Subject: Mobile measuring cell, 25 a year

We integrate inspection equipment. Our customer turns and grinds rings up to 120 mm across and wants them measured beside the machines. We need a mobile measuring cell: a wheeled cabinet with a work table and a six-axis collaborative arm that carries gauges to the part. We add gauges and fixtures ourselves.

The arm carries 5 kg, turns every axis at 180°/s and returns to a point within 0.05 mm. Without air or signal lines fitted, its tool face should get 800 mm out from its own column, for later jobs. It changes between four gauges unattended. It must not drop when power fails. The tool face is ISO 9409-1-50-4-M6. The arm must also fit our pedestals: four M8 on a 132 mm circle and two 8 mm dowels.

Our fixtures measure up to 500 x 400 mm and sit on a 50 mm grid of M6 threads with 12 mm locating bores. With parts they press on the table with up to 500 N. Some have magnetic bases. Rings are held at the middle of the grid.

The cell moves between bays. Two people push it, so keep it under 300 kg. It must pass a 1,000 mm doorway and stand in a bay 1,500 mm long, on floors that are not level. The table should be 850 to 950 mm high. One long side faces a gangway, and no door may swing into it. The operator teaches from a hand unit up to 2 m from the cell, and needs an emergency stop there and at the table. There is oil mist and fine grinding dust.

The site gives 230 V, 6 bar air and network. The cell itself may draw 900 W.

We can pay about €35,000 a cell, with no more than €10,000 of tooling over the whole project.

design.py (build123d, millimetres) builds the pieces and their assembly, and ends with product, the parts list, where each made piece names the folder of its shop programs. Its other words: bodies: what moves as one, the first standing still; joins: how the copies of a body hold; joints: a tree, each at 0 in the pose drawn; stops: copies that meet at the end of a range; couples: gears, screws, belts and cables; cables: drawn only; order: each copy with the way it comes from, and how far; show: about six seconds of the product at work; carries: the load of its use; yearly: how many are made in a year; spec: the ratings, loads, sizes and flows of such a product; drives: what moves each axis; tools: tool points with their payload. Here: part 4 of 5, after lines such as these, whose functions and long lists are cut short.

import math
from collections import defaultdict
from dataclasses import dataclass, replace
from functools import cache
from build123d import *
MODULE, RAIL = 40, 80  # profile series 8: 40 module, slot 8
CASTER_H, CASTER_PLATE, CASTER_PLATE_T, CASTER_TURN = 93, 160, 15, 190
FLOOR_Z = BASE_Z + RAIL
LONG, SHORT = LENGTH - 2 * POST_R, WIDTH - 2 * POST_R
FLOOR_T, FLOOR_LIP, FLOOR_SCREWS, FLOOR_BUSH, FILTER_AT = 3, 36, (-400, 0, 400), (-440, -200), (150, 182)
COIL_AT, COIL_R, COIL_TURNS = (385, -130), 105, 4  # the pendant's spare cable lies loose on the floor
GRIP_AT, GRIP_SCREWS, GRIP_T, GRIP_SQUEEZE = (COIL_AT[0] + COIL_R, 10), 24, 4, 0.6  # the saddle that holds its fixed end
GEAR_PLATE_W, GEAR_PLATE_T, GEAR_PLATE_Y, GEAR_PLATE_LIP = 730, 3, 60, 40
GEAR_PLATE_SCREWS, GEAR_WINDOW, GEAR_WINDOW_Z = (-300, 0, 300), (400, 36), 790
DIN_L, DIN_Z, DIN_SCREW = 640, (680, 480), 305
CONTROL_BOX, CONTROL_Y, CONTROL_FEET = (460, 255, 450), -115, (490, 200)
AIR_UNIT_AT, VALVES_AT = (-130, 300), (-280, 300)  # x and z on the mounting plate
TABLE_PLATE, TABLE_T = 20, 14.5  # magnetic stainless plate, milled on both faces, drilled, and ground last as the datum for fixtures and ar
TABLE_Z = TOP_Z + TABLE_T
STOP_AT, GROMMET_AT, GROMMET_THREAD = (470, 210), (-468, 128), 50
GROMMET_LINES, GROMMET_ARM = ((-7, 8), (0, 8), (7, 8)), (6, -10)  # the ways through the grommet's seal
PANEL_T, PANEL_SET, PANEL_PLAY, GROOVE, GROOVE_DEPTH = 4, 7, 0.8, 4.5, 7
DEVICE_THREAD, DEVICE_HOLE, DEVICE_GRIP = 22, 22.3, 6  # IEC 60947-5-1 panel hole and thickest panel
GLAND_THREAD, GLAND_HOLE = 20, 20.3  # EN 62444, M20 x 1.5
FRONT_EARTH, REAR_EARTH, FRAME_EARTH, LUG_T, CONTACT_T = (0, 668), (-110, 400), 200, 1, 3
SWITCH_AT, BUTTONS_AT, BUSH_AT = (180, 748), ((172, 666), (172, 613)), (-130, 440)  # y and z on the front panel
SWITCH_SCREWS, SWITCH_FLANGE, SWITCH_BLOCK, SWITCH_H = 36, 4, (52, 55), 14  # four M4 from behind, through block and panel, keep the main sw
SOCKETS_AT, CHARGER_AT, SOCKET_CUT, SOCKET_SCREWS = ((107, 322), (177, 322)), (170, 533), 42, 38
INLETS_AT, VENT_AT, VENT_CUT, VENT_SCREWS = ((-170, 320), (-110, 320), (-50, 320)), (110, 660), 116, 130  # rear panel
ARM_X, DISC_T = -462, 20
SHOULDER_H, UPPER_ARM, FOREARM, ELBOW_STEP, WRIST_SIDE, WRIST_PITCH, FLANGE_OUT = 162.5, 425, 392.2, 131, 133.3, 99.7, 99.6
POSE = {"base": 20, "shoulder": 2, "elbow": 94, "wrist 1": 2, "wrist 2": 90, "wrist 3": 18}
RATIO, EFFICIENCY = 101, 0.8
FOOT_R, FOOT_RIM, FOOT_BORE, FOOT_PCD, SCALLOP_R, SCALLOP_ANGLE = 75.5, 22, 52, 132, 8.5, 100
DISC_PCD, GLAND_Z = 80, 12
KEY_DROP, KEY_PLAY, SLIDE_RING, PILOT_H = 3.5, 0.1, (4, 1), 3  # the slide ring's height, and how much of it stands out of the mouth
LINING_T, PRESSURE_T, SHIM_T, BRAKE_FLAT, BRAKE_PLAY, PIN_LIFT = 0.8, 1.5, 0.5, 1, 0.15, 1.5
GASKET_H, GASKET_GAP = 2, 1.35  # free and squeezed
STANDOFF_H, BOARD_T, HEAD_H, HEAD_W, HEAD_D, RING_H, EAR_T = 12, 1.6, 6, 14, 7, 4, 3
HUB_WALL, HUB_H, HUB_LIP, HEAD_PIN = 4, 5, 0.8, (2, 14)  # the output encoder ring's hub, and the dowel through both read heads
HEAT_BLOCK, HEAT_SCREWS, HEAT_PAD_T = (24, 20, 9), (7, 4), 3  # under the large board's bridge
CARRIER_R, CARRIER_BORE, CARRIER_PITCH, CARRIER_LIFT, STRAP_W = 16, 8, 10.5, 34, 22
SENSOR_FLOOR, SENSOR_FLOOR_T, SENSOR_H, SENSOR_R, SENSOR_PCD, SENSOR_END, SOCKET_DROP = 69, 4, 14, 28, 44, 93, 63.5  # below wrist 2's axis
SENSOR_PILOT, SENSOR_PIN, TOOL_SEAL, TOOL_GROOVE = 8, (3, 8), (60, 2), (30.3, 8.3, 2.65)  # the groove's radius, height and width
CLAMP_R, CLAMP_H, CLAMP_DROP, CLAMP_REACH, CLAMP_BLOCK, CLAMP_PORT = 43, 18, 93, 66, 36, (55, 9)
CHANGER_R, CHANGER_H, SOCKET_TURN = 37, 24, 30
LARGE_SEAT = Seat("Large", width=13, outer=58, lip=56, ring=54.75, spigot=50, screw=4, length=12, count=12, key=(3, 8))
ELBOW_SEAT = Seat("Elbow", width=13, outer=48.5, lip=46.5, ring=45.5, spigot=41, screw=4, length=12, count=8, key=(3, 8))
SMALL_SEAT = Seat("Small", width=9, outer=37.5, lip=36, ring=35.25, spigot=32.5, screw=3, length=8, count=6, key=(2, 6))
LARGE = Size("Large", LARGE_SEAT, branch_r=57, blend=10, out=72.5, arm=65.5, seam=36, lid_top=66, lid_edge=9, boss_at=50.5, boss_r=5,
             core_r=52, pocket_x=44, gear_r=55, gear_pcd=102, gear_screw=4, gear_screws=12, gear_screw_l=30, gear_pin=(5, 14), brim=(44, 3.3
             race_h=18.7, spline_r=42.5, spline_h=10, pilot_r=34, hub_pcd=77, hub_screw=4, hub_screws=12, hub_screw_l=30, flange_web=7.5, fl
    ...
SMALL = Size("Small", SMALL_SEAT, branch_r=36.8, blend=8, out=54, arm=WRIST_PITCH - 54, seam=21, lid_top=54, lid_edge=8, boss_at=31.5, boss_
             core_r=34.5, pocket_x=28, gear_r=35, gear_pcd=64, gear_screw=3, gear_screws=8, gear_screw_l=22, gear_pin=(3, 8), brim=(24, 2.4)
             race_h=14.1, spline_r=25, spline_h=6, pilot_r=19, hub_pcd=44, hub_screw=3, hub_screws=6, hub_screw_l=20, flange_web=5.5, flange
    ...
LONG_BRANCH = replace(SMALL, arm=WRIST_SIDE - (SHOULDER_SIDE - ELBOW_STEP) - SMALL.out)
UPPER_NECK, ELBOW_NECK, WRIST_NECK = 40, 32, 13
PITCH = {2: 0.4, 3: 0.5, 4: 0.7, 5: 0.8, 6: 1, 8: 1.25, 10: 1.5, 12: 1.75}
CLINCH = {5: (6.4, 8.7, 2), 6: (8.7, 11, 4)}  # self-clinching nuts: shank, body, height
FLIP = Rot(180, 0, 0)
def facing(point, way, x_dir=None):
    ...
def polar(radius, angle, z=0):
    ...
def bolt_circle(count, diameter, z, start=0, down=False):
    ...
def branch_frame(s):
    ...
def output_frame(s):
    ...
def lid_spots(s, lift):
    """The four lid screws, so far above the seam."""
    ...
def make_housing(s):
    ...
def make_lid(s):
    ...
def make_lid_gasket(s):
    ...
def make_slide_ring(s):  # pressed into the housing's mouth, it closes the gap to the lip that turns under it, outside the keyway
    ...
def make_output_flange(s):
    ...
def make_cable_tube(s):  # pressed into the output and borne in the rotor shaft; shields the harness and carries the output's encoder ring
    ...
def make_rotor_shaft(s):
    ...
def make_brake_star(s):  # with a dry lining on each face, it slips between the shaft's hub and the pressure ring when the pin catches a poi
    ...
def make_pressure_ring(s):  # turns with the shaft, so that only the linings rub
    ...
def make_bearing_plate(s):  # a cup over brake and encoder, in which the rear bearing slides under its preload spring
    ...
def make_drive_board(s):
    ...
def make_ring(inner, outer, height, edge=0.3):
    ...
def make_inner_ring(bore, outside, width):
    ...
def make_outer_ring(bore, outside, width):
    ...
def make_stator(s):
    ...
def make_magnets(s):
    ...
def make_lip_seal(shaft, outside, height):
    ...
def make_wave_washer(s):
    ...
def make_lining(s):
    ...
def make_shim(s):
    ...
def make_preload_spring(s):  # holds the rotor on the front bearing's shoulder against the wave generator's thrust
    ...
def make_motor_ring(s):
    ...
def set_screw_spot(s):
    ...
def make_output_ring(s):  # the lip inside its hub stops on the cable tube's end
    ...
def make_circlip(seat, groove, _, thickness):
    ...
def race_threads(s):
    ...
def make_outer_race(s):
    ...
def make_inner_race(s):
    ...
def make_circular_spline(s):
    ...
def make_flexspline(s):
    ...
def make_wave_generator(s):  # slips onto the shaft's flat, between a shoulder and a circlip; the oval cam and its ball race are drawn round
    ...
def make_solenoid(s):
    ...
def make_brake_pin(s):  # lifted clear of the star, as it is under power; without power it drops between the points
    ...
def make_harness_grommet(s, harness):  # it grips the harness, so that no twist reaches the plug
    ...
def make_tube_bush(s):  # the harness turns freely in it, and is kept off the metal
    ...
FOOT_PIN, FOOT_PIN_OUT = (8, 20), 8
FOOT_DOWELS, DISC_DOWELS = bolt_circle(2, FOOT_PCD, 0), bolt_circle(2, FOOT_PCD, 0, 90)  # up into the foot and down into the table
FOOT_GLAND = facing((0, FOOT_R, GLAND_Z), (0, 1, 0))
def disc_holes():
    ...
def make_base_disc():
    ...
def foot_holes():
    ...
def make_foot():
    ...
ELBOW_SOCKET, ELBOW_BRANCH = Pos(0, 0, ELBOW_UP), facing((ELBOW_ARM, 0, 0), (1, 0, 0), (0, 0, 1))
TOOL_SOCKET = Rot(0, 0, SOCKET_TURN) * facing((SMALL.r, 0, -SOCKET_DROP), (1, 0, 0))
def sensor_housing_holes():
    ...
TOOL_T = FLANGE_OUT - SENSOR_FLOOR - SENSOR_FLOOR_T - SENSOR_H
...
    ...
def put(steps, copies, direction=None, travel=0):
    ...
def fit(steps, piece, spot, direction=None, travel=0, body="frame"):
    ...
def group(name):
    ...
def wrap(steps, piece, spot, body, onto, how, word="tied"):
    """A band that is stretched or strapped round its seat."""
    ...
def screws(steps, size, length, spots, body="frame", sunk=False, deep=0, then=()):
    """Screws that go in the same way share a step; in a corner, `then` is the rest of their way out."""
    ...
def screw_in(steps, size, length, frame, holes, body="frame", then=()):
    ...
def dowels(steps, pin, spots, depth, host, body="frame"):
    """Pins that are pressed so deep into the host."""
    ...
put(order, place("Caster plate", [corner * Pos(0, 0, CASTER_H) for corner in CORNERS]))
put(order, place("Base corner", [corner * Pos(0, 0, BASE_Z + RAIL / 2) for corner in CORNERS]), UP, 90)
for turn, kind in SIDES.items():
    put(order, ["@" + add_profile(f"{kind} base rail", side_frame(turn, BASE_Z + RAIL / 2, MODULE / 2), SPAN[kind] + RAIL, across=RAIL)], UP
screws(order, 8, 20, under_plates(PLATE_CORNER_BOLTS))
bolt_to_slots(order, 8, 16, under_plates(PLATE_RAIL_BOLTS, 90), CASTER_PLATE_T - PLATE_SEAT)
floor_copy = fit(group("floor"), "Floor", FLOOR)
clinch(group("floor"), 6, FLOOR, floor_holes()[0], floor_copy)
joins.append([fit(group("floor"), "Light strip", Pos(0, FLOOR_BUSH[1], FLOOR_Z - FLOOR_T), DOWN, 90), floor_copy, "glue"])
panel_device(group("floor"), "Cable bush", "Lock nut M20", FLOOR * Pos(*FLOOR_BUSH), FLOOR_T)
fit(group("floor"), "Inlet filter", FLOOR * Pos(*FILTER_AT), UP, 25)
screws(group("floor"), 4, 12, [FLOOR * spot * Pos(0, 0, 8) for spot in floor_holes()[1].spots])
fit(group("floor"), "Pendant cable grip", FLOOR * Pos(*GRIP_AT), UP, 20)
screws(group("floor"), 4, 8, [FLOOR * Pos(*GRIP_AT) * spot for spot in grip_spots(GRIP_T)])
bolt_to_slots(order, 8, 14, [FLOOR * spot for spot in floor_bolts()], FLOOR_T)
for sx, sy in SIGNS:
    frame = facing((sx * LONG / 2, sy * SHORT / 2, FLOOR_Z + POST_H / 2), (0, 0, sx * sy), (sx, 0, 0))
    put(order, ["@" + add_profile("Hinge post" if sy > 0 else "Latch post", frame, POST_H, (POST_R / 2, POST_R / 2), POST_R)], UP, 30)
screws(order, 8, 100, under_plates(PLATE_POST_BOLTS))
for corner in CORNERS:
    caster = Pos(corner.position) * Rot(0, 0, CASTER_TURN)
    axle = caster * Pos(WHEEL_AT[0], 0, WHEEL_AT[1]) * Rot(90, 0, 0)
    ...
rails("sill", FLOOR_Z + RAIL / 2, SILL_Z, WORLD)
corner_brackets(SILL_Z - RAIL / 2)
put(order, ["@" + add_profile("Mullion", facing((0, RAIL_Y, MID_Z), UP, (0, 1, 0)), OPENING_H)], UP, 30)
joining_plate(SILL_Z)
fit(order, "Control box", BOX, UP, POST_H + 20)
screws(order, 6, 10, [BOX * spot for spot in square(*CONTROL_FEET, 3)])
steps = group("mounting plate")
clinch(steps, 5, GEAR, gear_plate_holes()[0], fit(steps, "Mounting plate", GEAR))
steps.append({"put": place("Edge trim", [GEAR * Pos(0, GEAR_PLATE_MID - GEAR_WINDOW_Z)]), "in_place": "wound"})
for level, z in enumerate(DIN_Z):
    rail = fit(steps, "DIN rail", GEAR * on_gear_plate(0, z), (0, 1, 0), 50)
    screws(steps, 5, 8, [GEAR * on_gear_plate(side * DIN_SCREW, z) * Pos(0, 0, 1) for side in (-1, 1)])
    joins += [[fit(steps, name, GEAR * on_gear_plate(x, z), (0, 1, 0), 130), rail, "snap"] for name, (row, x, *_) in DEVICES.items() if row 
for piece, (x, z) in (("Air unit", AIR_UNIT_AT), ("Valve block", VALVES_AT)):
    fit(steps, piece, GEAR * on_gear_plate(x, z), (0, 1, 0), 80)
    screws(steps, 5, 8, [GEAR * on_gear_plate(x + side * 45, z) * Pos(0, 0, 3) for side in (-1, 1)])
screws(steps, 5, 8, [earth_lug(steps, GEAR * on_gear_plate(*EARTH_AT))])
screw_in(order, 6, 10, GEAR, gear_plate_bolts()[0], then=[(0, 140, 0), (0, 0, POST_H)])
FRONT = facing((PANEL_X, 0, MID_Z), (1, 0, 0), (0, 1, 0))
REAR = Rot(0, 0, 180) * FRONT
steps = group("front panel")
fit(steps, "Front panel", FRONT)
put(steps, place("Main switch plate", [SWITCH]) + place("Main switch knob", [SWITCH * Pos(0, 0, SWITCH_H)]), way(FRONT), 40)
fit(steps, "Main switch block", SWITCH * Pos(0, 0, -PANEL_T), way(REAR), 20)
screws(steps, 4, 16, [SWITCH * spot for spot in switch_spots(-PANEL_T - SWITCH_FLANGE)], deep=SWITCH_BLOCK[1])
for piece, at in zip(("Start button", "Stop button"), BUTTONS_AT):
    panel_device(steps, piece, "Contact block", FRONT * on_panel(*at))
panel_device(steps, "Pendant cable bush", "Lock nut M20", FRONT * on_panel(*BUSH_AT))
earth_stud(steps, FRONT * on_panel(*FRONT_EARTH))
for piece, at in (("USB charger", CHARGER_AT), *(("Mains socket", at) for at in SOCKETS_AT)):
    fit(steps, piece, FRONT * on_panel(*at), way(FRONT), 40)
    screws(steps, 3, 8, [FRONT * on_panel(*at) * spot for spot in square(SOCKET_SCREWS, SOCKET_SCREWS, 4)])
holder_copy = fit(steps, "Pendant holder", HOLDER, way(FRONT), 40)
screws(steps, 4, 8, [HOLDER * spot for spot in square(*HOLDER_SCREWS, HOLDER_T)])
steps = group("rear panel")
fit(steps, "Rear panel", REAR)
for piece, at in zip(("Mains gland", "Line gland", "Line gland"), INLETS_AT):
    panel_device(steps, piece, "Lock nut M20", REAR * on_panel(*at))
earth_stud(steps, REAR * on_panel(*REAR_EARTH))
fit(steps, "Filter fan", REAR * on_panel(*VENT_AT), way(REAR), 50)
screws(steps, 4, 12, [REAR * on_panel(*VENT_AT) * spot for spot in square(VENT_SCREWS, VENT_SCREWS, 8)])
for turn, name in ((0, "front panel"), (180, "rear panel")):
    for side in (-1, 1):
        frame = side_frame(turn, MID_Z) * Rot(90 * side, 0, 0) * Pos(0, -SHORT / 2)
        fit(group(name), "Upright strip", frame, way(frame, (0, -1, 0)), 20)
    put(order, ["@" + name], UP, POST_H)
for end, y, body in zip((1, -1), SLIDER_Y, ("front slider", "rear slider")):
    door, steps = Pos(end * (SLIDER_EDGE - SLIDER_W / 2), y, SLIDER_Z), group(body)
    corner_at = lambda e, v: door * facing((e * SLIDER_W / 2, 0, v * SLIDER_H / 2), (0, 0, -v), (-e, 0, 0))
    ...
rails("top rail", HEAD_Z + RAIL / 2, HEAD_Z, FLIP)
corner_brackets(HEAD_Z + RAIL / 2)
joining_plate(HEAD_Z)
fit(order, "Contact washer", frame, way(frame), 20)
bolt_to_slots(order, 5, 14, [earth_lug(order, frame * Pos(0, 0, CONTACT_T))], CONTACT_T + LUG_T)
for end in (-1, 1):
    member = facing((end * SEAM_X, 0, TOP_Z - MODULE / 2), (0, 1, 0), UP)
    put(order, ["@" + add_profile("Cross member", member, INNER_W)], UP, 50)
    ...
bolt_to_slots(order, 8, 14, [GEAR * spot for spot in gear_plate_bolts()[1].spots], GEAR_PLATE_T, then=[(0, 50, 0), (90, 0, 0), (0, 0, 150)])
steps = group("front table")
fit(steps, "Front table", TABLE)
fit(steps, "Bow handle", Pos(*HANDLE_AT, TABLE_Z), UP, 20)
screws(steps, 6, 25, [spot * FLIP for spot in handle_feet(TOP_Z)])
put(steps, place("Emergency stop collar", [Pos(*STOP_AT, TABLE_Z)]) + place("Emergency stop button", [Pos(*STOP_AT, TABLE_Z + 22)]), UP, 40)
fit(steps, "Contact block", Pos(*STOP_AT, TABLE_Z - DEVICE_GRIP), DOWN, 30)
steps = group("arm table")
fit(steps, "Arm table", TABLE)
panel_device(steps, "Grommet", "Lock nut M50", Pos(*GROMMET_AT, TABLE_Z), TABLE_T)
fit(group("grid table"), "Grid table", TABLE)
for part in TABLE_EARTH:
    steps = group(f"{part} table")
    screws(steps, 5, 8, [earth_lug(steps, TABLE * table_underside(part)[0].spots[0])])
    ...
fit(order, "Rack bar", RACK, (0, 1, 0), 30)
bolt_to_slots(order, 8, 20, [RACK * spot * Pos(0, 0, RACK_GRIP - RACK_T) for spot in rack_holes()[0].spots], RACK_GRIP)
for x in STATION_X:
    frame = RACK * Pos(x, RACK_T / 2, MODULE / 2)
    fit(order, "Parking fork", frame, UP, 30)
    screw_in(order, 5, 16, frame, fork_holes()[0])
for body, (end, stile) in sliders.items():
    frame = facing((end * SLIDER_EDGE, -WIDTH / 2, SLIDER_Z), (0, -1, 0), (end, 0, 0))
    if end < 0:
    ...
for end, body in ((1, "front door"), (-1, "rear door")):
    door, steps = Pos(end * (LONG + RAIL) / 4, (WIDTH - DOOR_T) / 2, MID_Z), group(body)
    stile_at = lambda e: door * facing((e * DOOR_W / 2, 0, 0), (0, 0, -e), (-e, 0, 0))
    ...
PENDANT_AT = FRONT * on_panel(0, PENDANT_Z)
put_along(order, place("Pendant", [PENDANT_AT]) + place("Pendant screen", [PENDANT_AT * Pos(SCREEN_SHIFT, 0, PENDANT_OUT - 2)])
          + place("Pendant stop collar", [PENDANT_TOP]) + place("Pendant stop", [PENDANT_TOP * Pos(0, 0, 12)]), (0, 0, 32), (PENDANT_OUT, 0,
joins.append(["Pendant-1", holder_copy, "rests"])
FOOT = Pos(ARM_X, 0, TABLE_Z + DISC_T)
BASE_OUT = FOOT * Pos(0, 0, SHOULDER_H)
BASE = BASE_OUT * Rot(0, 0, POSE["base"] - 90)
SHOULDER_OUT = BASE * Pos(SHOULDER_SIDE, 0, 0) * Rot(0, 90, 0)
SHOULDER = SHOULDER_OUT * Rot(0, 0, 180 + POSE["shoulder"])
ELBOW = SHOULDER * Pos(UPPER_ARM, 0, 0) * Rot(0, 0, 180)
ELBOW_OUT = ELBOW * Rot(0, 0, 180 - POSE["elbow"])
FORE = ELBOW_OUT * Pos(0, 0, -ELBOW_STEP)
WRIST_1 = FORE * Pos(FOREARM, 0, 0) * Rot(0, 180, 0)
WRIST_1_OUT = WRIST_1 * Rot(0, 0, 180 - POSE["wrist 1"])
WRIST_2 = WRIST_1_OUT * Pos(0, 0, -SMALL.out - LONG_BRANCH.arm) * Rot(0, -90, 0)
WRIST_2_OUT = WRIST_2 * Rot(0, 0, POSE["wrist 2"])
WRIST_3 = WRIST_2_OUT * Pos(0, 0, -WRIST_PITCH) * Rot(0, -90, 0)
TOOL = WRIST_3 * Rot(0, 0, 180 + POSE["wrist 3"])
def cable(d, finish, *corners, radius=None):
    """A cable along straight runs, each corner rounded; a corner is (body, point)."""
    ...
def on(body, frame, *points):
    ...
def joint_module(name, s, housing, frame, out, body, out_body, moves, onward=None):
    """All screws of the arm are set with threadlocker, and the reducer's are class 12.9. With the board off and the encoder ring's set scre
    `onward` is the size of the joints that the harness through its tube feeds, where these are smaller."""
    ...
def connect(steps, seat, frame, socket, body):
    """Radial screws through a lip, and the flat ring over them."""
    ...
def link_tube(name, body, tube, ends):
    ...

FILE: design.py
base = joint_module("base", LARGE, "Large housing", BASE, BASE_OUT, "shoulder link", "frame", "shoulder link")
shoulder = joint_module("shoulder", LARGE, "Large housing", SHOULDER, SHOULDER_OUT, "upper arm", "shoulder link", "upper arm")
elbow = joint_module("elbow", LARGE, "Large housing", ELBOW, ELBOW_OUT, "upper arm", "forearm", "forearm", onward=SMALL)
wrist_1 = joint_module("wrist 1", SMALL, "Small housing", WRIST_1, WRIST_1_OUT, "forearm", "wrist 1 link", "wrist 1 link")
wrist_2 = joint_module("wrist 2", LONG_BRANCH, "Long small housing", WRIST_2, WRIST_2_OUT, "wrist 1 link", "wrist 2 link", "wrist 2 link")
wrist_3 = joint_module("wrist 3", SMALL, "Small housing", WRIST_3, TOOL, "wrist 2 link", "tool link", "tool link")
branch = lambda module: module.frame * branch_frame(module.s)
join_branch = lambda module: connect(order, module.s.seat, branch(module), module.housing, module.body)

DISC = Pos(ARM_X, 0, TABLE_Z)
disc_copy = fit(group("base disc"), "Base disc", DISC)
dowels(group("base disc"), FOOT_PIN, [FOOT * spot for spot in FOOT_DOWELS] + [DISC * spot * FLIP for spot in DISC_DOWELS], FOOT_PIN[1] - FOOT_PIN_OUT, disc_copy)
put(order, ["@base disc"], UP, 30)
screw_in(order, 8, 25, DISC, disc_holes()[0])
foot_copy = fit(group("foot"), "Foot", FOOT)
fit(group("foot"), "Foot gland", FOOT * FOOT_GLAND, (0, 1, 0), 15)
put(order, ["@foot"], UP, 20)
screw_in(order, 8, 25, FOOT, foot_holes()[0])
put(order, ["@base joint"], UP, 20)
connect(order, LARGE_SEAT, BASE_OUT * output_frame(LARGE), foot_copy, "frame")
put(order, ["@shoulder joint"], way(SHOULDER), 20)
join_branch(base)
upper_tube = link_tube("upper tube", "upper arm", "Upper tube", [("Upper tube end", LARGE_SEAT, branch(module), UPPER_NECK) for module in (shoulder, elbow)])
join_branch(shoulder)
put(order, ["@elbow joint"], way(branch(shoulder)), 20)
join_branch(elbow)
elbow_copy = fit(order, "Elbow", FORE, way(ELBOW, DOWN), 20, "forearm")
connect(order, LARGE_SEAT, FORE * ELBOW_SOCKET, elbow_copy, "forearm")
fore_tube = link_tube("forearm tube", "forearm", "Forearm tube", [("Forearm elbow end", ELBOW_SEAT, FORE * ELBOW_BRANCH, ELBOW_NECK),
                                                                  ("Forearm wrist end", SMALL_SEAT, branch(wrist_1), WRIST_NECK)])
connect(order, ELBOW_SEAT, FORE * ELBOW_BRANCH, elbow_copy, "forearm")
for name, module in (("wrist 1", wrist_1), ("wrist 2", wrist_2), ("wrist 3", wrist_3)):
    put(order, [f"@{name} joint"], way(branch(module), DOWN), 15)
    join_branch(module)

steps = group("tool flange")
sensor_housing = fit(steps, "Sensor housing", TOOL, body="tool link")
SENSOR = TOOL * Pos(0, 0, TOOL_T - FLANGE_OUT)
sensor = fit(group("force sensor"), "Force sensor", SENSOR, body="tool link")
dowels(group("force sensor"), SENSOR_PIN, [SENSOR * spot for spot in SENSOR_DOWELS], SENSOR_PIN[1] / 2, sensor, "tool link")
put(steps, ["@force sensor"], way(TOOL, DOWN), 30)
screw_in(steps, 3, 8, TOOL, sensor_housing_holes()[0], "tool link")
FACE, face = TOOL * Pos(0, 0, -FLANGE_OUT), group("tool face")
fit(face, "Tool flange", FACE, body="tool link")
fit(face, "Tool seal", FACE * Pos(0, 0, TOOL_GROOVE[1] + TOOL_GROOVE[2] / 2), way(TOOL), 10, "tool link")
put(steps, ["@tool face"], way(TOOL, DOWN), 15)
screw_in(steps, 3, 12, FACE, tool_flange_holes()[0], "tool link")
fit(steps, "Tool socket", TOOL * TOOL_SOCKET, way(TOOL * TOOL_SOCKET), 10, "tool link")
put(order, ["@tool flange"], way(TOOL, DOWN), 15)
connect(order, SMALL_SEAT, TOOL * output_frame(SMALL), sensor_housing, "tool link")
for module in (base, shoulder, elbow, wrist_1, wrist_2, wrist_3):
    joins.append([fit(order, f"{module.s.name} lid gasket", module.frame, way(module.frame), 60, module.body), module.housing, "glue"])
    fit(order, f"{module.s.name} lid", module.frame, way(module.frame), 60, module.body)
    screws(order, 3, 12, [module.frame * spot for spot in lid_spots(module.s, 3)], module.body, deep=40)

# Changer and cable carriers
CLAMP, steps = TOOL * Pos(0, 0, -CLAMP_DROP), group("clamp ring")
clamp = fit(steps, "Clamp ring", CLAMP, body="tool link")
put(steps, place("Air fitting", [CLAMP * spot * Pos(0, 0, -CLAMP_H) for spot in clamp_holes()[0].spots], "tool link"), way(TOOL), 30)
put(order, ["@clamp ring"], way(TOOL, DOWN), 35)
screw_in(order, 4, 20, CLAMP, clamp_holes()[2], "tool link")
joins.append([clamp, sensor_housing, "clamp"])
fit(order, "Tool changer", FACE, way(TOOL, DOWN), 15, "tool link")
screw_in(order, 6, 16, FACE, changer_screws(), "tool link")
UPPER_RUN, FORE_RUN = SHOULDER * facing((0, 0, 0), (1, 0, 0), UP), FORE * facing((0, 0, 0), (1, 0, 0), (0, 1, 0))
for name, frame, body, tube, (_, straps, twist, *_) in (("Upper", UPPER_RUN, "upper arm", upper_tube, UPPER_CARRIER), ("Forearm", FORE_RUN, "forearm", fore_tube, FORE_CARRIER)):
    holders = [wrap(order, f"{name} strap holder", frame * Pos(0, 0, z) * Rot(0, 0, twist * k), body, tube, "clamp") for k, z in enumerate(straps)]
    carrier = place(f"{name} cable carrier", [frame], body)[0]  # it bends, and is drawn stiff between its holders
    order.append({"put": [carrier], "in_place": "threaded"})
    joins += [[carrier, holder, "clamp"] for holder in holders]

for name, frame, length, *_ in profiles:
    if slot_nuts[name]:
        groups[name].insert(1, {"put": slot_nuts[name], "from": way(frame), "travel": length + NUT_L})
    else:
        step = next(step for step in order if step["put"] == ["@" + name])
        step["put"] = groups.pop(name)[0]["put"]


def with_groups(steps):
    """The steps, each after the groups that it puts in."""
    out = []
    for step in steps:
        for name in (copy[1:] for copy in step["put"] if copy.startswith("@")):
            inner = with_groups(groups[name])
            out += [s for s in inner if "group" in s] + [{"group": name, "steps": [s for s in inner if "group" not in s]}]
        out.append(step)
    return out


# ---------------------------------------------------------------- cables and hoses
# 230 V, 16 A, in 3 x 1.5 mm2 throughout: rear gland, main switch, breaker, mains terminals; from there the control box (570 W) and the 24 V supply,
#   and through the 10 A socket breaker both sockets and the USB charger.
#   Mounting plate, both end panels, the frame and all three table plates each have an earth wire and a stud of their own.
#   The slot nuts' teeth bond the other profiles; the doors carry nothing electric and have no strap.
#   Mains, network and air are drawn from their glands inward; plugs, ducts and ties are left out
# 48 V, 12 A: control box, foot gland, then from board to board in one harness with the twisted bus pair and the SAFE line.
#   The box limits the rail to 12 A, and the controller shares it out among the joints; every board's J1 and J2 bear that much.
#   Between two grommets the harness is loose fine-stranded cores in a braid, which twist round each other; it is drawn as one cable
#   Its crimped contacts are threaded through the joint and then clipped into keyed, latching plugs.
#   Each board has a three-phase bridge for its motor (J3: 12.6 A rated and 14.5 A peak on the large joints, 3 A peak on the small ones),
#   an amplifier on each shunt, a TVS array on the bus at J1 and J2, a switch for its brake solenoid (J4) and a port for each encoder (J5, J6). The control box stores each joint's turn.
#   The last length of harness feeds the force sensor and, from it, the M8 tool socket and the changer's signal module.
# 24 V, 10 A: power supply, in 2 x 1.5 mm2 to the branch breaker; from there each load has a channel of its own and a lead of 2 x 0.5 mm2, which bears 6 A:
#   computer with pendant 4 A (draws 2.4), input-output module with valves 2 A (0.5); network switch, safety relay, fan and light strip 1 A each (0.35 at most).
#   The module reads both buttons and the air unit's pressure switch, works the valves, and switches the light strip's colours through three cores.
#   Both emergency stops open the safety relay in two channels.
#   Its instant contacts have the motors brake the arm to rest; its delayed ones then cut the 48 V and, apart from that, the SAFE line.
#   Without SAFE each board's 12 V converter is off, whatever its motor feeds back: the gates have no drive and the brake pin drops.
#   The pendant's two stop pairs are looped through at the computer's plug, and do not pass its electronics.
# Air, 6 bar: rear gland, air unit, valve block, two lines to the changer; the third line carries the gauge's signals.
def wire(d, finish, *points):
    cable(d, finish, *(("frame", p) for p in points))


def port(name, shift=0, side=1, out=30):
    """A terminal on the top (1) or underside (-1) of a device on the rails."""
    level, x, _, height = DEVICES[name][:4]
    return Vector(x + shift, GEAR_FACE + out, DIN_Z[level] + side * height / 2)


def bridge(d, finish, a, b, z):
    wire(d, finish, a, (a.X, a.Y, z), (b.X, b.Y, z), b)


def to_box(d, finish, start, x):
    """Up from a device, through the plate's window and down into the control box."""
    wire(d, finish, start, (start.X, start.Y, GEAR_WINDOW_Z), (x, -30, GEAR_WINDOW_Z), (x, -30, FLOOR_Z + CONTROL_BOX[2]))


def from_panel(d, finish, start, x, end, z, lane=None):
    """In from a panel device to x, up or down to z, and along to a terminal."""
    y = end.Y if lane is None else lane
    wire(d, finish, start, (x, start.Y, start.Z), (x, y, z), (end.X, end.Y, z), end)


behind = lambda frame, at, depth, dy=0: point(frame * on_panel(*at), 0, dy, -depth)
MAINS, LOW, SIGNAL, NET, AIR = "grey rubber", "blue plastic", "black rubber", "#6a4fa0 plastic", "blue plastic"
BOX_TOP = FLOOR_Z + CONTROL_BOX[2]
mains_in, net_in, air_in = (point(REAR * on_panel(*at), 0, 0, GLAND_H) for at in INLETS_AT)
switch_in = behind(FRONT, SWITCH_AT, PANEL_T + SWITCH_BLOCK[1], -14)
wire(MAINS_D, MAINS, mains_in, (-460, mains_in.Y, mains_in.Z), (-460, 225, 205), (430, 225, 205), (430, switch_in.Y, switch_in.Z), switch_in)
from_panel(MAINS_D, MAINS, behind(FRONT, SWITCH_AT, PANEL_T + SWITCH_BLOCK[1], 14), 450, port("Breaker", 10), 775, 130)
bridge(MAINS_D, MAINS, port("Breaker", 0, -1), port("Mains terminals", 35, -1), 610)
bridge(MAINS_D, MAINS, port("Mains terminals", -35, -1), port("Power supply", 15, -1), 590)
to_box(MAINS_D, MAINS, port("Mains terminals"), 160)
for side, z in ((-1, 620), (1, 740)):
    bridge(3.4, "#6a4028 plastic", port("Mains terminals", -41, side, 16), port("Socket breaker", 0, side, 16), z)
for k, at in enumerate((CHARGER_AT, *SOCKETS_AT)):
    end = port("Mains terminals", 15 - 15 * k, -1, 22 - 7 * k + 14)
    from_panel(MAINS_D, MAINS, behind(FRONT, at, 32), 470 - 20 * k, end, 596 - 12 * k, 120)
for lug, x, shift in zip(places["Earth lug"], (345, 480, -480, 245, 463, -424, 63), (38, 27, -38, 16, 8, -27, -16)):
    end, terminal, z = point(lug, LUG_L, 0, 3), port("Mains terminals", shift), 758 + abs(shift) / 2
    turn = point(lug, LUG_L + 29, 0, 3) if abs(way(lug)[0]) else Vector(x, end.Y, end.Z)
    run = [(x, turn.Y, turn.Z)] * (turn.X != x) + [(x, turn.Y, z)]
    wire(4, "#b8c820 plastic", terminal, (terminal.X, terminal.Y, z), (terminal.X, 160, z), (x, 160, z), *run[::-1], turn, end)
bridge(6.5, LOW, port("Power supply", -15), port("Branch breaker", 35), 765)
bridge(4, LOW, port("Branch breaker", 35, -1), port("Safety relay", -12, -1), 612)
for k, name in enumerate(("Computer", "Network switch", "Input-output module")):
    start, end = port("Branch breaker", 20 - 14 * k, -1, 20 + 8 * k), port(name, (-70, 0, 40)[k], 1, 20 + 8 * k)
    bridge(4, LOW, start, end, 575 - 8 * k)
fan = point(REAR * on_panel(*VENT_AT), 0, 0, -FAN_DEPTH)
wire(4, LOW, port("Branch breaker", -35), (-235, GEAR_FACE + 30, 740), (-420, GEAR_FACE + 30, 740), (-420, fan.Y, fan.Z), fan)

for finish, start, z, side in ((LOW, port("Branch breaker", -35, -1), 600, -1), (SIGNAL, port("Input-output module", -45, 1, 20), 585, 1)):  # the light strip's supply and colours
    y = FLOOR_BUSH[1] + 2.5 * side
    wire(4, finish, start, (start.X, start.Y, z), (-400, GEAR_FACE + 30, z), (FLOOR_BUSH[0], y, z - 340),
         *((x, y, FLOOR_Z - drop) for x, drop in ((FLOOR_BUSH[0], 35), (-405, 35), (-372, 5.5), (-350, 5.5))))
wire(5, SIGNAL, (*STOP_AT, TABLE_Z - DEVICE_GRIP - 45), (*STOP_AT, 805), (-70, 160, 805), (-70, 160, port("Safety relay").Z))
to_box(5, SIGNAL, port("Safety relay", -12, 1, 50), -92)
for k, at in enumerate(BUTTONS_AT):
    from_panel(4, SIGNAL, behind(FRONT, at, PANEL_T + 45), 400 - 15 * k, port("Input-output module", 10 - 15 * k, 1, 55), 604 - 50 * k, 200)
wire(LINE_D, NET, net_in, (-440, net_in.Y, net_in.Z), (-440, 190, 392), (-40, 190, 392), (-40, GEAR_FACE + 60, 392), port("Network switch", -10, -1, 60))
bridge(5, NET, port("Network switch", 10, -1), port("Computer", -70, -1), 390)
bridge(5, NET, port("Network switch", -10, -1), port("Input-output module", 45, -1), 402)
wire(5, NET, port("Computer", -38, 1, 70), (112, GEAR_FACE + 70, GEAR_WINDOW_Z), (112, -30, GEAR_WINDOW_Z), (112, -30, BOX_TOP))
valves = lambda dx, out=40: Vector(VALVES_AT[0] + dx, GEAR_FACE + out, VALVES_AT[1] + 40)
bridge(4, SIGNAL, port("Input-output module", -45, -1, 40), valves(25), 375)
pressure = port("Input-output module", 12, -1)
wire(4, SIGNAL, pressure, (pressure.X, pressure.Y, AIR_UNIT_AT[1] + 25))  # to the pressure switch
wire(LINE_D, AIR, air_in, (-420, air_in.Y, air_in.Z), (-420, 165, 240), (AIR_UNIT_AT[0] + 70, 165, 240), (AIR_UNIT_AT[0] + 70, GEAR_FACE + 40, AIR_UNIT_AT[1]), (AIR_UNIT_AT[0] + 35, GEAR_FACE + 40, AIR_UNIT_AT[1]))
wire(6, AIR, (AIR_UNIT_AT[0] - 35, GEAR_FACE + 15, AIR_UNIT_AT[1]), (VALVES_AT[0] + 35, GEAR_FACE + 15, VALVES_AT[1]))
bush = point(FRONT * on_panel(*BUSH_AT), 0, 0, 0)
# The pendant's cable pulls out through its bush: the coil gives about 2.7 m, and the saddle takes the pull at its end, ahead of the computer's plug.
lying = FLOOR_Z + PENDANT_D / 2
coil = [Vector(COIL_AT) + polar(COIL_R * math.sqrt(2), -45 - 90 * k, lying + k * (PENDANT_D + 1) / 4) for k in range(4 * COIL_TURNS - 1)][::-1]
cable(PENDANT_D, "#c0281e plastic", *on("frame", PENDANT_AT * BOOT, (0, 0, BOOT_L)),
      *on("frame", WORLD, bush + Vector(26, 0, 0), bush - Vector(60, 0, 0), (COIL_AT[0] + COIL_R - 10, coil[0].Y, coil[0].Z + 25), *coil, (*GRIP_AT, lying)), radius=COIL_R)
wire(PENDANT_D, "#c0281e plastic", (*GRIP_AT, lying), (GRIP_AT[0], 70, lying), (400, 150, 370), (220, GEAR_FACE + 70, 370), port("Computer", 70, -1, 70))
bridge(4, SIGNAL, port("Computer", -85, 1, 80), port("Safety relay", 10, -1, 80), 590)

gland = point(FOOT * FOOT_GLAND, 0, 0, 0)
rise = Vector(GROMMET_AT) + Vector(GROMMET_ARM)
wire(ARM_D, "black rubber", (-180, -150, BOX_TOP), (-180, -150, 700), (rise.X, rise.Y, 700), (rise.X, rise.Y, gland.Z + 2), gland + Vector(0, 20, 0), gland - Vector(0, 20, 0))
harness = lambda s, *corners: cable(s.harness, "black rubber", *corners)
harness(LARGE, *on("frame", FOOT, (0, FOOT_R - 20, GLAND_Z), (0, 0, GLAND_Z)), *base.to_output[::-1])
harness(LARGE, *base.to_branch, *shoulder.to_output[::-1])
harness(LARGE, *shoulder.to_branch, *elbow.to_branch[::-1])
harness(SMALL, *elbow.to_output, *on("forearm", FORE, (0, 0, 0)), *wrist_1.to_branch[::-1])
harness(SMALL, *wrist_1.to_output, *wrist_2.to_branch[::-1])
harness(SMALL, *wrist_2.to_output, *wrist_3.to_branch[::-1])
harness(SMALL, *wrist_3.to_output, *on("tool link", TOOL, (0, 0, -SENSOR_FLOOR - SENSOR_FLOOR_T - 4)))
for finish, y in (("red plastic", -1.1), ("black plastic", 1.1)):
    cable(2, finish, *on("tool link", TOOL * Rot(0, 0, SOCKET_TURN), (5.5, y, PILOT_H - SENSOR_FLOOR - SENSOR_FLOOR_T), (5.5, y, -SOCKET_DROP), (SMALL.r - 7, y, -SOCKET_DROP)))
plug = point(TOOL_SOCKET, 0, 0, 16)
cable(3.2, "black rubber", *on("tool link", TOOL, plug - Vector(0, 0, 5.5), (plug.X + 4, plug.Y + 4, -FLANGE_OUT - 14), (plug.X + 4, CLAMP_BLOCK / 2, -FLANGE_OUT - 14)), radius=10)

upper_points, fore_points = carrier_points(*UPPER_CARRIER), carrier_points(*FORE_CARRIER)
LOOP = [*on("upper arm", UPPER_RUN, upper_points[-1], upper_points[-1] + Vector(0, 0, 28), (20, -82, 352)),
        *on("forearm", FORE, (-85, -50, 20), (-45, 10, -85), (20, 70, -40)), *on("forearm", FORE_RUN, fore_points[0] - Vector(0, 0, 35), fore_points[0])]
cable(2 * CARRIER_R - 2, "black plastic", *LOOP, radius=150)  # the carrier's free length round the elbow, with the three lines inside it, as one smooth cable
for k in range(3):
    shift, fan_out = polar(3, 120 * k), 14 * (k - 1)
    start = valves(-25 + 17 * k) if k < 2 else port("Input-output module", -55, 1, 40)
    rise = [centre + step for centre, step in zip(GROMMET_AT, GROMMET_LINES[k])]
    inside = [start, (start.X, start.Y, 410 + 8 * k if k < 2 else 570), (*rise, 430 + 8 * k if k < 2 else 590), (*rise, TABLE_Z + 45)]
    ends = [(CLAMP_PORT[0] + 6.5, side * CLAMP_PORT[1], CLAMP_H + 4.5 - CLAMP_DROP) for side in (-1, 1)] + [tuple(point(TOOL_SOCKET, 0, 0, 20))]
    end = Vector(ends[k])
    outward = Vector(end.X, end.Y, 0).normalized()
    cable(HOSE_D, "black rubber", *on("frame", WORLD, *inside), *on("frame", FOOT, (-55, 68, 66 + 6 * (k - 1)), (-88, 5, 80 + 5 * (k - 1))), *on("shoulder link", BASE, (15, -85, -74 + 5 * (k - 1))),
          *on("upper arm", SHOULDER, (-80 + 5 * k, 20, 20), (-78, fan_out, 82), (10, fan_out, 84)), *on("upper arm", UPPER_RUN, *(p + shift for p in (upper_points[0] - Vector(0, 0, 25), *upper_points[1:]))))
    cable(HOSE_D, "black rubber", *on("forearm", FORE_RUN, *(p + shift for p in (*fore_points[:-1], fore_points[-1] + Vector(0, 0, 70)))),
          *on("wrist 2 link", WRIST_3, (-52 - 5 * k, -25 + 6 * k, 50)), *on("tool link", TOOL, end + outward * 38 + Vector(0, 0, 12), end + outward * 16, end), radius=80)
for side in (-1, 1):
    y = side * CLAMP_PORT[1]
    cable(HOSE_D, "black rubber", *on("tool link", TOOL, (CLAMP_PORT[0] + 4, y, -CLAMP_DROP - 3.5), (132, y, -CLAMP_DROP - 3.5 + 2 * side), (132, 2.5 * y, -FLANGE_OUT - 18),
                                 (100, y, -FLANGE_OUT - 16), (CHANGER_R + 32, y, -FLANGE_OUT - 16)), radius=30)

# ---------------------------------------------------------------- pieces
GREY, BLUE, PANEL_GREY, BLACK, RED, YELLOW = "#7f7c79 paint", "#9fbde0 paint", "#939496 paint", "#1c1c1e plastic", "#c8201c plastic", "#f0c414 plastic"
EXTRUDED, TURNED, SHEET, CAST = "aluminium 6063-T6", "aluminium 6061-T6", "aluminium 5052-H32", "aluminium A356"
BRIGHT = "aluminium"
pieces = {}


def made(material, finish, *names, **more):
    for name in names:
        pieces[name] = {"folder": name.lower().replace(" ", "_"), "material": material, "finish": finish, **more}


def bought(name, what, finish, grams, material="steel", threads=(), **more):
    pieces[name] = {"bought": what, "finish": finish, "material": material, "grams": grams, **({"threads": list(threads)} if threads else {}), **more}


def thread(d, start, end, male=False, pitch=None):
    return {"male": male, "d": d, "pitch": pitch or PITCH.get(d, 1.5), "from": list(start), "to": list(end)}


def threads_at(d, spots, depth):
    return [thread(d, spot.position, point(spot, 0, 0, -depth)) for spot in spots]


made(EXTRUDED, BRIGHT, "Long base rail", "Short base rail", "Base corner", "Hinge post", "Latch post", "Long sill", "Short sill", "Long top rail", "Short top rail", "Mullion",
     "Cross member", "Level strip", "Upright strip", "Door track", "Slider rail", "Slider stile", "Slider latch stile", "Door rail", "Door hinge stile", "Door latch stile")
made(TURNED, BRIGHT, "Caster plate", "Rack bar", "Latch spacer", "Base disc", "Foot", "Upper tube", "Upper tube end", "Forearm tube", "Forearm elbow end", "Forearm wrist end", "Sensor housing")
made("aluminium 7075-T6", BRIGHT, "Tool flange")
made(TURNED, "#1e1c1c paint", "Corner cap", "Parking fork", "Clamp ring")
made(SHEET, PANEL_GREY, "Front panel", "Rear panel", "Slider panel", "Door panel")
made(SHEET, "#1e1c1c paint", "Pendant holder")
made("mild steel S235", "zinc steel", "Corner bracket", "Joining plate")
made("galvanised steel DX51D", "zinc steel", "Floor", "Mounting plate")
made("stainless steel 420", "polished stainless steel", "Grid table", "Front table", "Arm table")
made("stainless steel 304", "polished stainless steel", "Bow handle")
made(CAST, GREY, "Large housing", "Small housing", "Long small housing", "Elbow")
made("rubber NBR", "black rubber", "Large flat ring", "Elbow flat ring", "Small flat ring")
for s, gear, motor, grams in ((LARGE, 25, "85 x 15, 48 V, 12.6 A, 1.6 N m, 500 W", (330, 90, 230, 110, 190, 520, 340, 22, 2.3)), (SMALL, 14, "50 x 8, 48 V, 2.3 A, 0.3 N m, 100 W", (68, 15, 55, 42, 40, 190, 85, 9, 0.6))):
    kind, reducer = s.name, f"strain wave reducer unit size {gear}, full-length high-torque hat type, {RATIO}:1, hollow, with its sealed crossed roller output bearing"
    number, support = {25: 6805, 17: 6803}[s.bearing[0]], "sealed thin-section ball bearing {} x {} x {}".format(*s.support)
    made("PA12", BLUE, f"{kind} lid")
    made("aluminium 7075-T6", BRIGHT, f"{kind} output flange")
    made(TURNED, BRIGHT, f"{kind} bearing plate")
    made("steel C45", "steel", f"{kind} cable tube")
    made("alloy steel 42CrMo4", "steel", f"{kind} rotor shaft")
    made("spring steel", "blackened steel", f"{kind} brake star")
    made("spring steel", "steel", f"{kind} pressure ring")
    made("FR4", "green plastic", f"{kind} drive board")
    bought(f"{kind} stator", f"frameless servo motor {motor}", "copper", grams[0])
    bought(f"{kind} rotor magnets", f"frameless servo motor {motor}", "steel", grams[1])
    bought(f"{kind} circular spline", reducer, "steel", grams[2])
    bought(f"{kind} flexspline", reducer, "steel", grams[3])
    bought(f"{kind} wave generator", reducer, "steel", grams[4])
    bought(f"{kind} output bearing outer ring", reducer, "steel", grams[5])
    bought(f"{kind} output bearing inner ring", reducer, "steel", grams[6], threads=threads_at(s.hub_screw, race_threads(s).spots, race_threads(s).depth))
    pieces[f"{kind} bearing outer ring"] = pieces[f"{kind} bearing inner ring"] = {"bought": f"BEARING {number}"}
    bought(f"{kind} lip seal", f"shaft lip seal {s.bearing[0]} x {s.seal[0]} x {s.seal[1]}", "black rubber", 3, "rubber NBR")
    bought(f"{kind} tube bearing outer ring", support, "steel", grams[7] / 10)
    bought(f"{kind} tube bearing inner ring", support, "steel", grams[7] / 18)
    bought(f"{kind} tube seal", "shaft lip seal {} x {} x {}".format(s.support[0], *s.tube_seal), "black rubber", 0.4, "rubber NBR")
    bought(f"{kind} slide ring", f"axial face seal with a PTFE lip, for a bore of {2 * s.gear_r}", "black rubber", grams[7] / 4, "rubber NBR")
    bought(f"{kind} tube bush", f"flanged cable bushing for a hole of {2 * s.tube_bore:g}", BLACK, 0.3, "PA6")
    bought(f"{kind} harness grommet", f"split strain-relief grommet for a cable of {s.harness}", "black rubber", 0.2, "rubber NBR")
    bought(f"{kind} lid gasket", f"self-adhesive foam gasket strip 2 x {GASKET_H}, ring of {2 * s.r:g}", "black rubber", 0.5, "foam")
    bought(f"{kind} preload spring", f"wave spring for a bearing of {s.bearing[1]}", "blackened steel", grams[7] / 18, "spring steel", flexible=True)
    bought(f"{kind} wave washer", f"wave washer for a {2 * s.brake_seat} shaft", "blackened steel", grams[8], "spring steel", flexible=True)
    bought(f"{kind} circlip", f"circlip DIN 471 {2 * s.brake_seat}", "blackened steel", grams[7] / 8, "spring steel", flexible=True)
    bought(f"{kind} gear circlip", f"circlip DIN 471 {2 * s.wave_r:g}", "blackened steel", grams[7] / 14, "spring steel", flexible=True)
    bought(f"{kind} brake shim", f"shim ring DIN 988 {2 * s.brake_seat} x {2 * s.shim_r} x {SHIM_T}", "steel", grams[7] / 8)
    bought(f"{kind} brake lining", f"dry friction lining ring for a slip hub of {2 * s.brake_seat}, resin-bonded, {LINING_T} thick", "#5a4a3c plastic", grams[8] / 2.5, "phenolic laminate")
    bought(f"{kind} motor encoder ring", f"magnetic encoder ring {2 * s.encoder[1]}, absolute", "blackened steel", grams[7] / 2)
    bought(f"{kind} output encoder ring", f"magnetic encoder ring {2 * s.encoder[1]}, absolute, on a hub with set screw", "blackened steel", grams[7],
           threads=threads_at(3, [set_screw_spot(s)], HUB_WALL))
    solenoid = f"brake solenoid {2 * s.solenoid[0]:g} with sprung pin, 12 V 2 W"
    bought(f"{kind} brake solenoid", solenoid, "zinc steel", grams[7] * 0.6, threads=[thread(s.solenoid[1], (0, 0, 0), (0, 0, -s.plate_t), True)])
    bought(f"{kind} brake pin", solenoid, "steel", grams[7] / 7)
bought("Elbow harness grommet", f"split strain-relief grommet for a cable of {SMALL.harness}, in a hole of {2 * LARGE.grip_r:g}", "black rubber", 0.2, "rubber NBR")
bought("Motor read head", "encoder read head for the motor, absolute, SPI, 3.3 V, with a five-way plug", BLACK, 2, "PBT-GF30", threads_at(2, [Pos(0, side * (HEAD_W - 5) / 2, HEAD_H) for side in (-1, 1)], HEAD_H))
bought("Output read head", "encoder read head for the output, absolute, SPI, 3.3 V, with a six-way plug", BLACK, 2, "PBT-GF30")
made(TURNED, BRIGHT, "Heat block")
bought("Heat pad", f"self-adhesive thermal gap pad {HEAT_PAD_T} thick, 3 W/mK", "#8fa0b4 plastic", 4, "silicone")
bought("Standoff", f"hexagon standoff M3 x {STANDOFF_H}, male and female", "brass", 2, "brass", [thread(3, (0, 0, 0), (0, 0, -6), True), thread(3, (0, 0, STANDOFF_H), (0, 0, STANDOFF_H - 7))])
bought("Force sensor", "six-axis force and torque sensor 200 N 30 N m with tool interface, 48 V to 24 V", "steel", 90, "aluminium", threads_at(3, bolt_circle(4, SENSOR_PCD, SENSOR_H, 45) + TOOL_SCREWS, 6.5))
bought("Tool socket", "tool connector M8, eight pins, 24 V 2 A", BLACK, 8, "brass", [thread(8, (0, 0, 0), (0, 0, -7), True, 1)])
bought("Tool changer", "automatic tool changer, arm half, with air and signal module", "#262628 paint", 280, "aluminium")
bought("Air fitting", "push-in bulkhead fitting M8 for hose 4", "#4f7f3c plastic", 8, "brass", [thread(8, (0, 0, CLAMP_H), (0, 0, -6), True)])
for name, grams in (("Upper", 90), ("Forearm", 120)):
    bought(f"{name} strap holder", f"strap clamp for a cable carrier, {name.lower()} link", BLACK, 40, "PA6")
    bought(f"{name} cable carrier", f"ribbed flexible cable carrier 32, {name.lower()} length", BLACK, grams, "PA6")
for name, finish, grams in (("body", "#a2a3a4 paint", 520), ("wheel", BLACK, 60), ("axle", "zinc steel", 30), ("foot", "black rubber", 160), ("thumbwheel", "#d8401c plastic", 30)):
    stem = [thread(12, (0, 0, CASTER_H), (0, 0, CASTER_H + CASTER_PLATE_T - 2), True)] if name == "body" else ()
    bought(f"Caster {name}", f"levelling caster {2 * WHEEL_R} with M12 stem, 250 kg", finish, grams, "aluminium" if name == "body" else "steel" if name == "axle" else "PA6", stem)
neck_thread = lambda length, d=DEVICE_THREAD, pitch=1.5: [thread(d, (0, 0, 0), (0, 0, -length), True, pitch)]
nut_thread = lambda length, d=DEVICE_THREAD: [thread(d, (0, 0, 0), (0, 0, -length))]
bought("Emergency stop collar", "emergency stop head 22", YELLOW, 35, "PA6", neck_thread(DEVICE_GRIP + 10))
bought("Emergency stop button", "emergency stop head 22", RED, 12, "PA6")
bought("Main switch plate", "lockable main switch handle for four-screw mounting", YELLOW, 50, "PA6", threads_at(4, switch_spots(0), SWITCH_H - 3))
bought("Main switch knob", "lockable main switch handle for four-screw mounting", RED, 30, "PA6")
bought("Main switch block", "main switch for four-screw mounting, two poles, 230 V 25 A", "#55585a plastic", 140, "PA6 V0")
bought("Start button", "push button head 22, green", "#5f8f5a plastic", 20, "PA6", neck_thread(PANEL_T + 10))
bought("Stop button", "push button head 22, red", "#b0504a plastic", 20, "PA6", neck_thread(PANEL_T + 10))
bought("Contact block", "switch contact block, two channels, 24 V 2 A", BLACK, 40, "PA6 V0", nut_thread(13))
bought("Mains socket", "lidded flange socket 230 V 16 A", "#2484d8 plastic", 55, "PA6 V0")
bought("USB charger", "lidded double USB charger 230 V to 5 V 12 W", "#2c5cc0 plastic", 55, "PA6 V0")
bought("Cable bush", "cable bush M20", BLACK, 6, "PA6", neck_thread(PANEL_T + 9, GLAND_THREAD))
bought("Pendant cable bush", f"pull-through cable bush M20, bore {PENDANT_BUSH}, with rounded mouths", BLACK, 5, "PA6", neck_thread(PANEL_T + 9, GLAND_THREAD))
bought("Pendant cable grip", f"strain-relief saddle clamp for a cable of {PENDANT_D}", BLACK, 4, "PA6")
for name, d in (("Mains gland", MAINS_D), ("Line gland", LINE_D)):
    bought(name, f"cable gland M20 with strain relief, for {d} mm", "#b8babc plastic", 12, "PA6", neck_thread(PANEL_T + 9, GLAND_THREAD))
bought("Foot gland", "cable gland M12 with socket, 48 V 16 A", BLACK, 10, "PA6", neck_thread(9, 12))
bought("Grommet", "split domed cable gland M50, long thread, with a seal for four cables, IP54", "#cfcdc8 plastic", 40, "PA6", neck_thread(TABLE_T + 9, GROMMET_THREAD))
bought("Lock nut M20", "gland lock nut M20", "#b8babc plastic", 3, "PA6", nut_thread(6, GLAND_THREAD))
bought("Lock nut M50", "gland lock nut M50", "#b8babc plastic", 8, "PA6", nut_thread(6, GROMMET_THREAD))
bought("Filter fan", "filter fan 24 V 5 W", "#b8babc plastic", 400, "ABS V0")
bought("Inlet filter", "louvred air filter with mat, to match the filter fan", "#b8babc plastic", 150, "ABS V0")
bought("Edge trim", f"edge protection profile for sheet of {GEAR_PLATE_T}", "black rubber", 25, "rubber EPDM")
for name, finish, grams in (("Pendant", "#45464c plastic", 1050), ("Pendant screen", "#24232c plastic", 180), ("Pendant stop collar", YELLOW, 8), ("Pendant stop", RED, 10)):
    bought(name, "touch pendant 10 inch with emergency stop, 24 V 12 W", finish, grams, "PC-ABS V0")
bought("Control box", "robot control box 230 V 570 W, 48 V output", "#b4b6b8 paint", 12000)
bought("DIN rail", f"top-hat rail 35 x 7.5 x {DIN_L}", "zinc steel", 210)
for name, (*_, grams, finish, what) in DEVICES.items():
    bought(name, what, finish, grams, "PA6 V0" if "plastic" in finish else "aluminium")
bought("Air unit", "shut-off valve, filter regulator and pressure switch, 6 bar", "#8c9094 paint", 600, "aluminium")
bought("Valve block", "block of four solenoid valves 24 V 4 W", "#3c6ca8 paint", 550, "aluminium")
bought("Contact washer", "toothed contact washer M5 that bridges the slot and cuts through the anodising", "zinc steel", 5)
bought("Earth lug", "earth ring terminal M5 with serrated lock washer", "tin", 3, "copper")
bought("Light strip", "coloured LED strip 24 V 8 W", "white plastic", 50, "silicone")
bought("Door corner", "corner connector and glider for the door profile", "#b4b4b4 plastic", 20, "PA6-GF30")
for name, finish, grams in (("Latch", "#c4c5c6 paint", 170), ("Post keeper", "#d4d5d6 paint", 60), ("Mullion keeper", "#d4d5d6 paint", 60)):
    bought(name, "door lock with sprung hook and keeper, for sliding and hinged doors", finish, grams, "zinc")
bought("Post leaf", "butt hinge 80", BRIGHT, 35, "aluminium")
bought("Door leaf", "butt hinge 80", BRIGHT, 30, "aluminium")
bought("Angle bracket", "profile angle bracket 40 x 40", BRIGHT, 35, "aluminium")
for size in (5, 8):
    bought(f"Slot nut M{size}", f"T-slot nut, slot 8, M{size}, with sprung ball and teeth that cut through the anodising", "zinc steel", 11, threads=[thread(size, (0, 0, -NUT_FROM), (0, 0, -NUT_TO))])
for size in CLINCH:
    pieces[f"Clinch nut M{size}"] = {"bought": f"CLINCH M{size}"}
pieces["Earth nut"] = {"bought": "ISO7040 M5"}
pieces["Dowel"] = {"bought": "ISO2338 {}x{}".format(*FOOT_PIN)}
pieces["Set screw"] = {"bought": f"ISO4026 M3x{HUB_WALL}"}
pieces["Tool seal"] = {"bought": "ORING {}x{}".format(*TOOL_SEAL)}
for name in places:
    if name.startswith("Dowel "):
        pieces[name] = {"bought": f"ISO2338 {name.split()[-1]}"}
    if name.startswith(("Screw", "Countersunk screw")):
        pieces[name] = {"bought": f"{'ISO4762' if name.startswith('Screw') else 'ISO10642'} {name.split()[-1]}"}


OVER_RACK, AT_RACK = (36.7, -24, 15, 39, 0, -15), (36.7, -41.5, 18.5, 60, 0, -15)
OVER_TABLE, MEASURING, MEASURING_ASLANT = (-6, -13, 6, 19, 0, 0), (-6, -18, 13, 31, 0, 0), (2, -26, -2, 24, 30, 90)


def arm_to(seconds, *angles):
    return {"move": dict(zip(POSE, angles)), "seconds": seconds}


def copies(name, piece):
    return [piece.moved(spot) for spot in places[name]]

if __name__ == "__main__":
    assembly = Compound(children=[
        *copies("Caster plate", make_caster_plate()),  # Caster plate
        *copies("Base corner", make_base_corner()),  # Base corner
        *copies("Long base rail", make_base_rail(LONG + RAIL)),  # Long base rail
        *copies("Short base rail", make_base_rail(SHORT + RAIL)),  # Short base rail
        *copies("Corner cap", make_corner_cap()),  # Corner cap
        *copies("Floor", make_floor()),  # Floor
        *copies("Hinge post", make_post(True)),  # Hinge post
        *copies("Latch post", make_post(False)),  # Latch post
        *copies("Long sill", make_sill(LONG)),  # Long sill
        *copies("Short sill", make_sill(SHORT)),  # Short sill
        *copies("Long top rail", make_top_rail(LONG)),  # Long top rail
        *copies("Short top rail", make_top_rail(SHORT)),  # Short top rail
        *copies("Cross member", make_cross_member()),  # Cross member
        *copies("Mullion", make_mullion()),  # Mullion
        *copies("Corner bracket", make_corner_bracket()),  # Corner bracket
        *copies("Joining plate", make_joining_plate()),  # Joining plate
        *copies("Angle bracket", make_angle_bracket()),  # Angle bracket
        *copies("Mounting plate", make_mounting_plate()),  # Mounting plate
        *copies("Grid table", make_table("grid")),  # Grid table
        *copies("Front table", make_table("front")),  # Front table
        *copies("Arm table", make_table("arm")),  # Arm table
        *copies("Bow handle", make_handle()),  # Bow handle
        *copies("Rack bar", make_rack_bar()),  # Rack bar
        *copies("Parking fork", make_fork()),  # Parking fork
        *copies("Level strip", make_level_strip()),  # Level strip
        *copies("Upright strip", make_upright_strip()),  # Upright strip
        *copies("Front panel", make_end_panel(True)),  # Front panel
        *copies("Rear panel", make_end_panel(False)),  # Rear panel
        *copies("Pendant holder", make_pendant_holder()),  # Pendant holder
        *copies("Door track", make_track()),  # Door track
        *copies("Slider rail", make_slider_rail()),  # Slider rail
        *copies("Slider stile", make_slider_stile(False)),  # Slider stile
        *copies("Slider latch stile", make_slider_stile(True)),  # Slider latch stile
        *copies("Door corner", make_door_corner()),  # Door corner
        *copies("Slider panel", make_door_panel(*SLIDER_PANEL)),  # Slider panel
        *copies("Door rail", make_door_rail()),  # Door rail
        *copies("Door hinge stile", make_door_stile(True)),  # Door hinge stile
        *copies("Door latch stile", make_door_stile(False)),  # Door latch stile
        *copies("Door panel", make_door_panel(*DOOR_PANEL)),  # Door panel
        *copies("Latch", make_latch()),  # Latch
        *copies("Latch spacer", make_latch_spacer()),  # Latch spacer
        *copies("Post keeper", make_keeper(True)),  # Post keeper
        *copies("Mullion keeper", make_keeper(False)),  # Mullion keeper
        *copies("Post leaf", make_hinge_leaf(True)),  # Post leaf
        *copies("Door leaf", make_hinge_leaf(False)),  # Door leaf
        *copies("Caster body", make_caster_body()),  # Caster body
        *copies("Caster wheel", make_caster_wheel()),  # Caster wheel
        *copies("Caster axle", make_caster_axle()),  # Caster axle
        *copies("Caster foot", make_caster_foot()),  # Caster foot
        *copies("Caster thumbwheel", make_thumbwheel()),  # Caster thumbwheel
        *copies("Emergency stop collar", make_stop_collar()),  # Emergency stop collar
        *copies("Emergency stop button", make_stop_button()),  # Emergency stop button
        *copies("Main switch plate", make_switch_plate()),  # Main switch plate
        *copies("Main switch knob", make_switch_knob()),  # Main switch knob
        *copies("Main switch block", make_switch_block()),  # Main switch block
        *copies("Start button", make_push_button()),  # Start button
        *copies("Stop button", make_push_button()),  # Stop button
        *copies("Contact block", make_contact_block()),  # Contact block
        *copies("Mains socket", make_socket()),  # Mains socket
        *copies("USB charger", make_socket()),  # USB charger
        *copies("Cable bush", make_bush(12)),  # Cable bush
        *copies("Pendant cable bush", make_bush(PENDANT_BUSH)),  # Pendant cable bush
        *copies("Pendant cable grip", make_cable_grip()),  # Pendant cable grip
        *copies("Mains gland", make_gland(MAINS_D + 0.1)),  # Mains gland
        *copies("Line gland", make_gland(LINE_D + 0.1)),  # Line gland
        *copies("Grommet", make_grommet()),  # Grommet
        *copies("Lock nut M20", make_lock_nut(GLAND_THREAD)),  # Lock nut M20
        *copies("Lock nut M50", make_lock_nut(GROMMET_THREAD)),  # Lock nut M50
        *copies("Filter fan", make_filter(FAN_DEPTH)),  # Filter fan
        *copies("Inlet filter", make_filter(FILTER_DEPTH)),  # Inlet filter
        *copies("Edge trim", make_edge_trim()),  # Edge trim
        *copies("Pendant", make_pendant()),  # Pendant
        *copies("Pendant screen", make_screen()),  # Pendant screen
        *copies("Pendant stop collar", make_pendant_collar()),  # Pendant stop collar
        *copies("Pendant stop", make_pendant_stop()),  # Pendant stop
        *copies("Control box", make_control_box()),  # Control box
        *copies("DIN rail", make_din_rail()),  # DIN rail
        *copies("Breaker", make_device("Breaker")),  # Breaker
        *copies("Mains terminals", make_device("Mains terminals")),  # Mains terminals
        *copies("Socket breaker", make_device("Socket breaker")),  # Socket breaker
        *copies("Power supply", make_device("Power supply")),  # Power supply
        *copies("Safety relay", make_device("Safety relay")),  # Safety relay
        *copies("Branch breaker", make_device("Branch breaker")),  # Branch breaker
        *copies("Computer", make_device("Computer")),  # Computer
        *copies("Network switch", make_device("Network switch")),  # Network switch
        *copies("Input-output module", make_device("Input-output module")),  # Input-output module
        *copies("Air unit", make_air_unit()),  # Air unit
        *copies("Valve block", make_valve_block()),  # Valve block
        *copies("Earth lug", make_earth_lug()),  # Earth lug
        *copies("Contact washer", make_ring(2.65, 9, CONTACT_T)),  # Contact washer
        *copies("Earth nut", make_earth_nut()),  # Earth nut
        *copies("Clinch nut M5", make_clinch_nut(5)),  # Clinch nut M5
        *copies("Clinch nut M6", make_clinch_nut(6)),  # Clinch nut M6
        *copies("Light strip", make_light_strip()),  # Light strip
        *copies("Base disc", make_base_disc()),  # Base disc
        *copies("Dowel", make_dowel(*FOOT_PIN)),  # Dowel
        *copies("Dowel 2x6", make_dowel(2, 6)),  # Dowel 2x6
        *copies("Dowel 2x14", make_dowel(2, 14)),  # Dowel 2x14
        *copies("Dowel 3x8", make_dowel(3, 8)),  # Dowel 3x8
        *copies("Dowel 5x14", make_dowel(5, 14)),  # Dowel 5x14
        *copies("Foot", make_foot()),  # Foot
        *copies("Foot gland", make_foot_gland()),  # Foot gland
        *copies("Long small housing", make_housing(LONG_BRANCH)),  # Long small housing
        *copies("Large housing", make_housing(LARGE)),  # Large housing
        *copies("Large lid", make_lid(LARGE)),  # Large lid
        *copies("Large stator", make_stator(LARGE)),  # Large stator
        *copies("Large rotor magnets", make_magnets(LARGE)),  # Large rotor magnets
        *copies("Large rotor shaft", make_rotor_shaft(LARGE)),  # Large rotor shaft
        *copies("Large bearing outer ring", make_outer_ring(*LARGE.bearing)),  # Large bearing outer ring
        *copies("Large bearing inner ring", make_inner_ring(*LARGE.bearing)),  # Large bearing inner ring
        *copies("Large lip seal", make_lip_seal(LARGE.bearing[0], *LARGE.seal)),  # Large lip seal
        *copies("Large brake star", make_brake_star(LARGE)),  # Large brake star
        *copies("Large wave washer", make_wave_washer(LARGE)),  # Large wave washer
        *copies("Large circlip", make_circlip(LARGE.brake_seat, *LARGE.clip)),  # Large circlip
        *copies("Large gear circlip", make_circlip(LARGE.wave_r, *LARGE.wave_clip)),  # Large gear circlip
        *copies("Large brake lining", make_lining(LARGE)),  # Large brake lining
        *copies("Large pressure ring", make_pressure_ring(LARGE)),  # Large pressure ring
        *copies("Large brake shim", make_shim(LARGE)),  # Large brake shim
        *copies("Large brake solenoid", make_solenoid(LARGE)),  # Large brake solenoid
        *copies("Large brake pin", make_brake_pin(LARGE)),  # Large brake pin
        *copies("Large motor encoder ring", make_motor_ring(LARGE)),  # Large motor encoder ring
        *copies("Large output encoder ring", make_output_ring(LARGE)),  # Large output encoder ring
        *copies("Large bearing plate", make_bearing_plate(LARGE)),  # Large bearing plate
        *copies("Large drive board", make_drive_board(LARGE)),  # Large drive board
        *copies("Large circular spline", make_circular_spline(LARGE)),  # Large circular spline
        *copies("Large flexspline", make_flexspline(LARGE)),  # Large flexspline
        *copies("Large wave generator", make_wave_generator(LARGE)),  # Large wave generator
        *copies("Large output bearing outer ring", make_outer_race(LARGE)),  # Large output bearing outer ring
        *copies("Large output bearing inner ring", make_inner_race(LARGE)),  # Large output bearing inner ring
        *copies("Large output flange", make_output_flange(LARGE)),  # Large output flange
        *copies("Large cable tube", make_cable_tube(LARGE)),  # Large cable tube
        *copies("Large tube bush", make_tube_bush(LARGE)),  # Large tube bush
        *copies("Large tube bearing outer ring", make_outer_ring(*LARGE.support)),  # Large tube bearing outer ring
        *copies("Large tube bearing inner ring", make_inner_ring(*LARGE.support)),  # Large tube bearing inner ring
        *copies("Large tube seal", make_lip_seal(LARGE.support[0], *LARGE.tube_seal)),  # Large tube seal
        *copies("Large slide ring", make_slide_ring(LARGE)),  # Large slide ring
        *copies("Large harness grommet", make_harness_grommet(LARGE, LARGE.harness)),  # Large harness grommet
        *copies("Elbow harness grommet", make_harness_grommet(LARGE, SMALL.harness)),  # Elbow harness grommet
        *copies("Large preload spring", make_preload_spring(LARGE)),  # Large preload spring
        *copies("Large lid gasket", make_lid_gasket(LARGE)),  # Large lid gasket
        *copies("Small housing", make_housing(SMALL)),  # Small housing
        *copies("Small lid", make_lid(SMALL)),  # Small lid
        *copies("Small stator", make_stator(SMALL)),  # Small stator
        *copies("Small rotor magnets", make_magnets(SMALL)),  # Small rotor magnets
        *copies("Small rotor shaft", make_rotor_shaft(SMALL)),  # Small rotor shaft
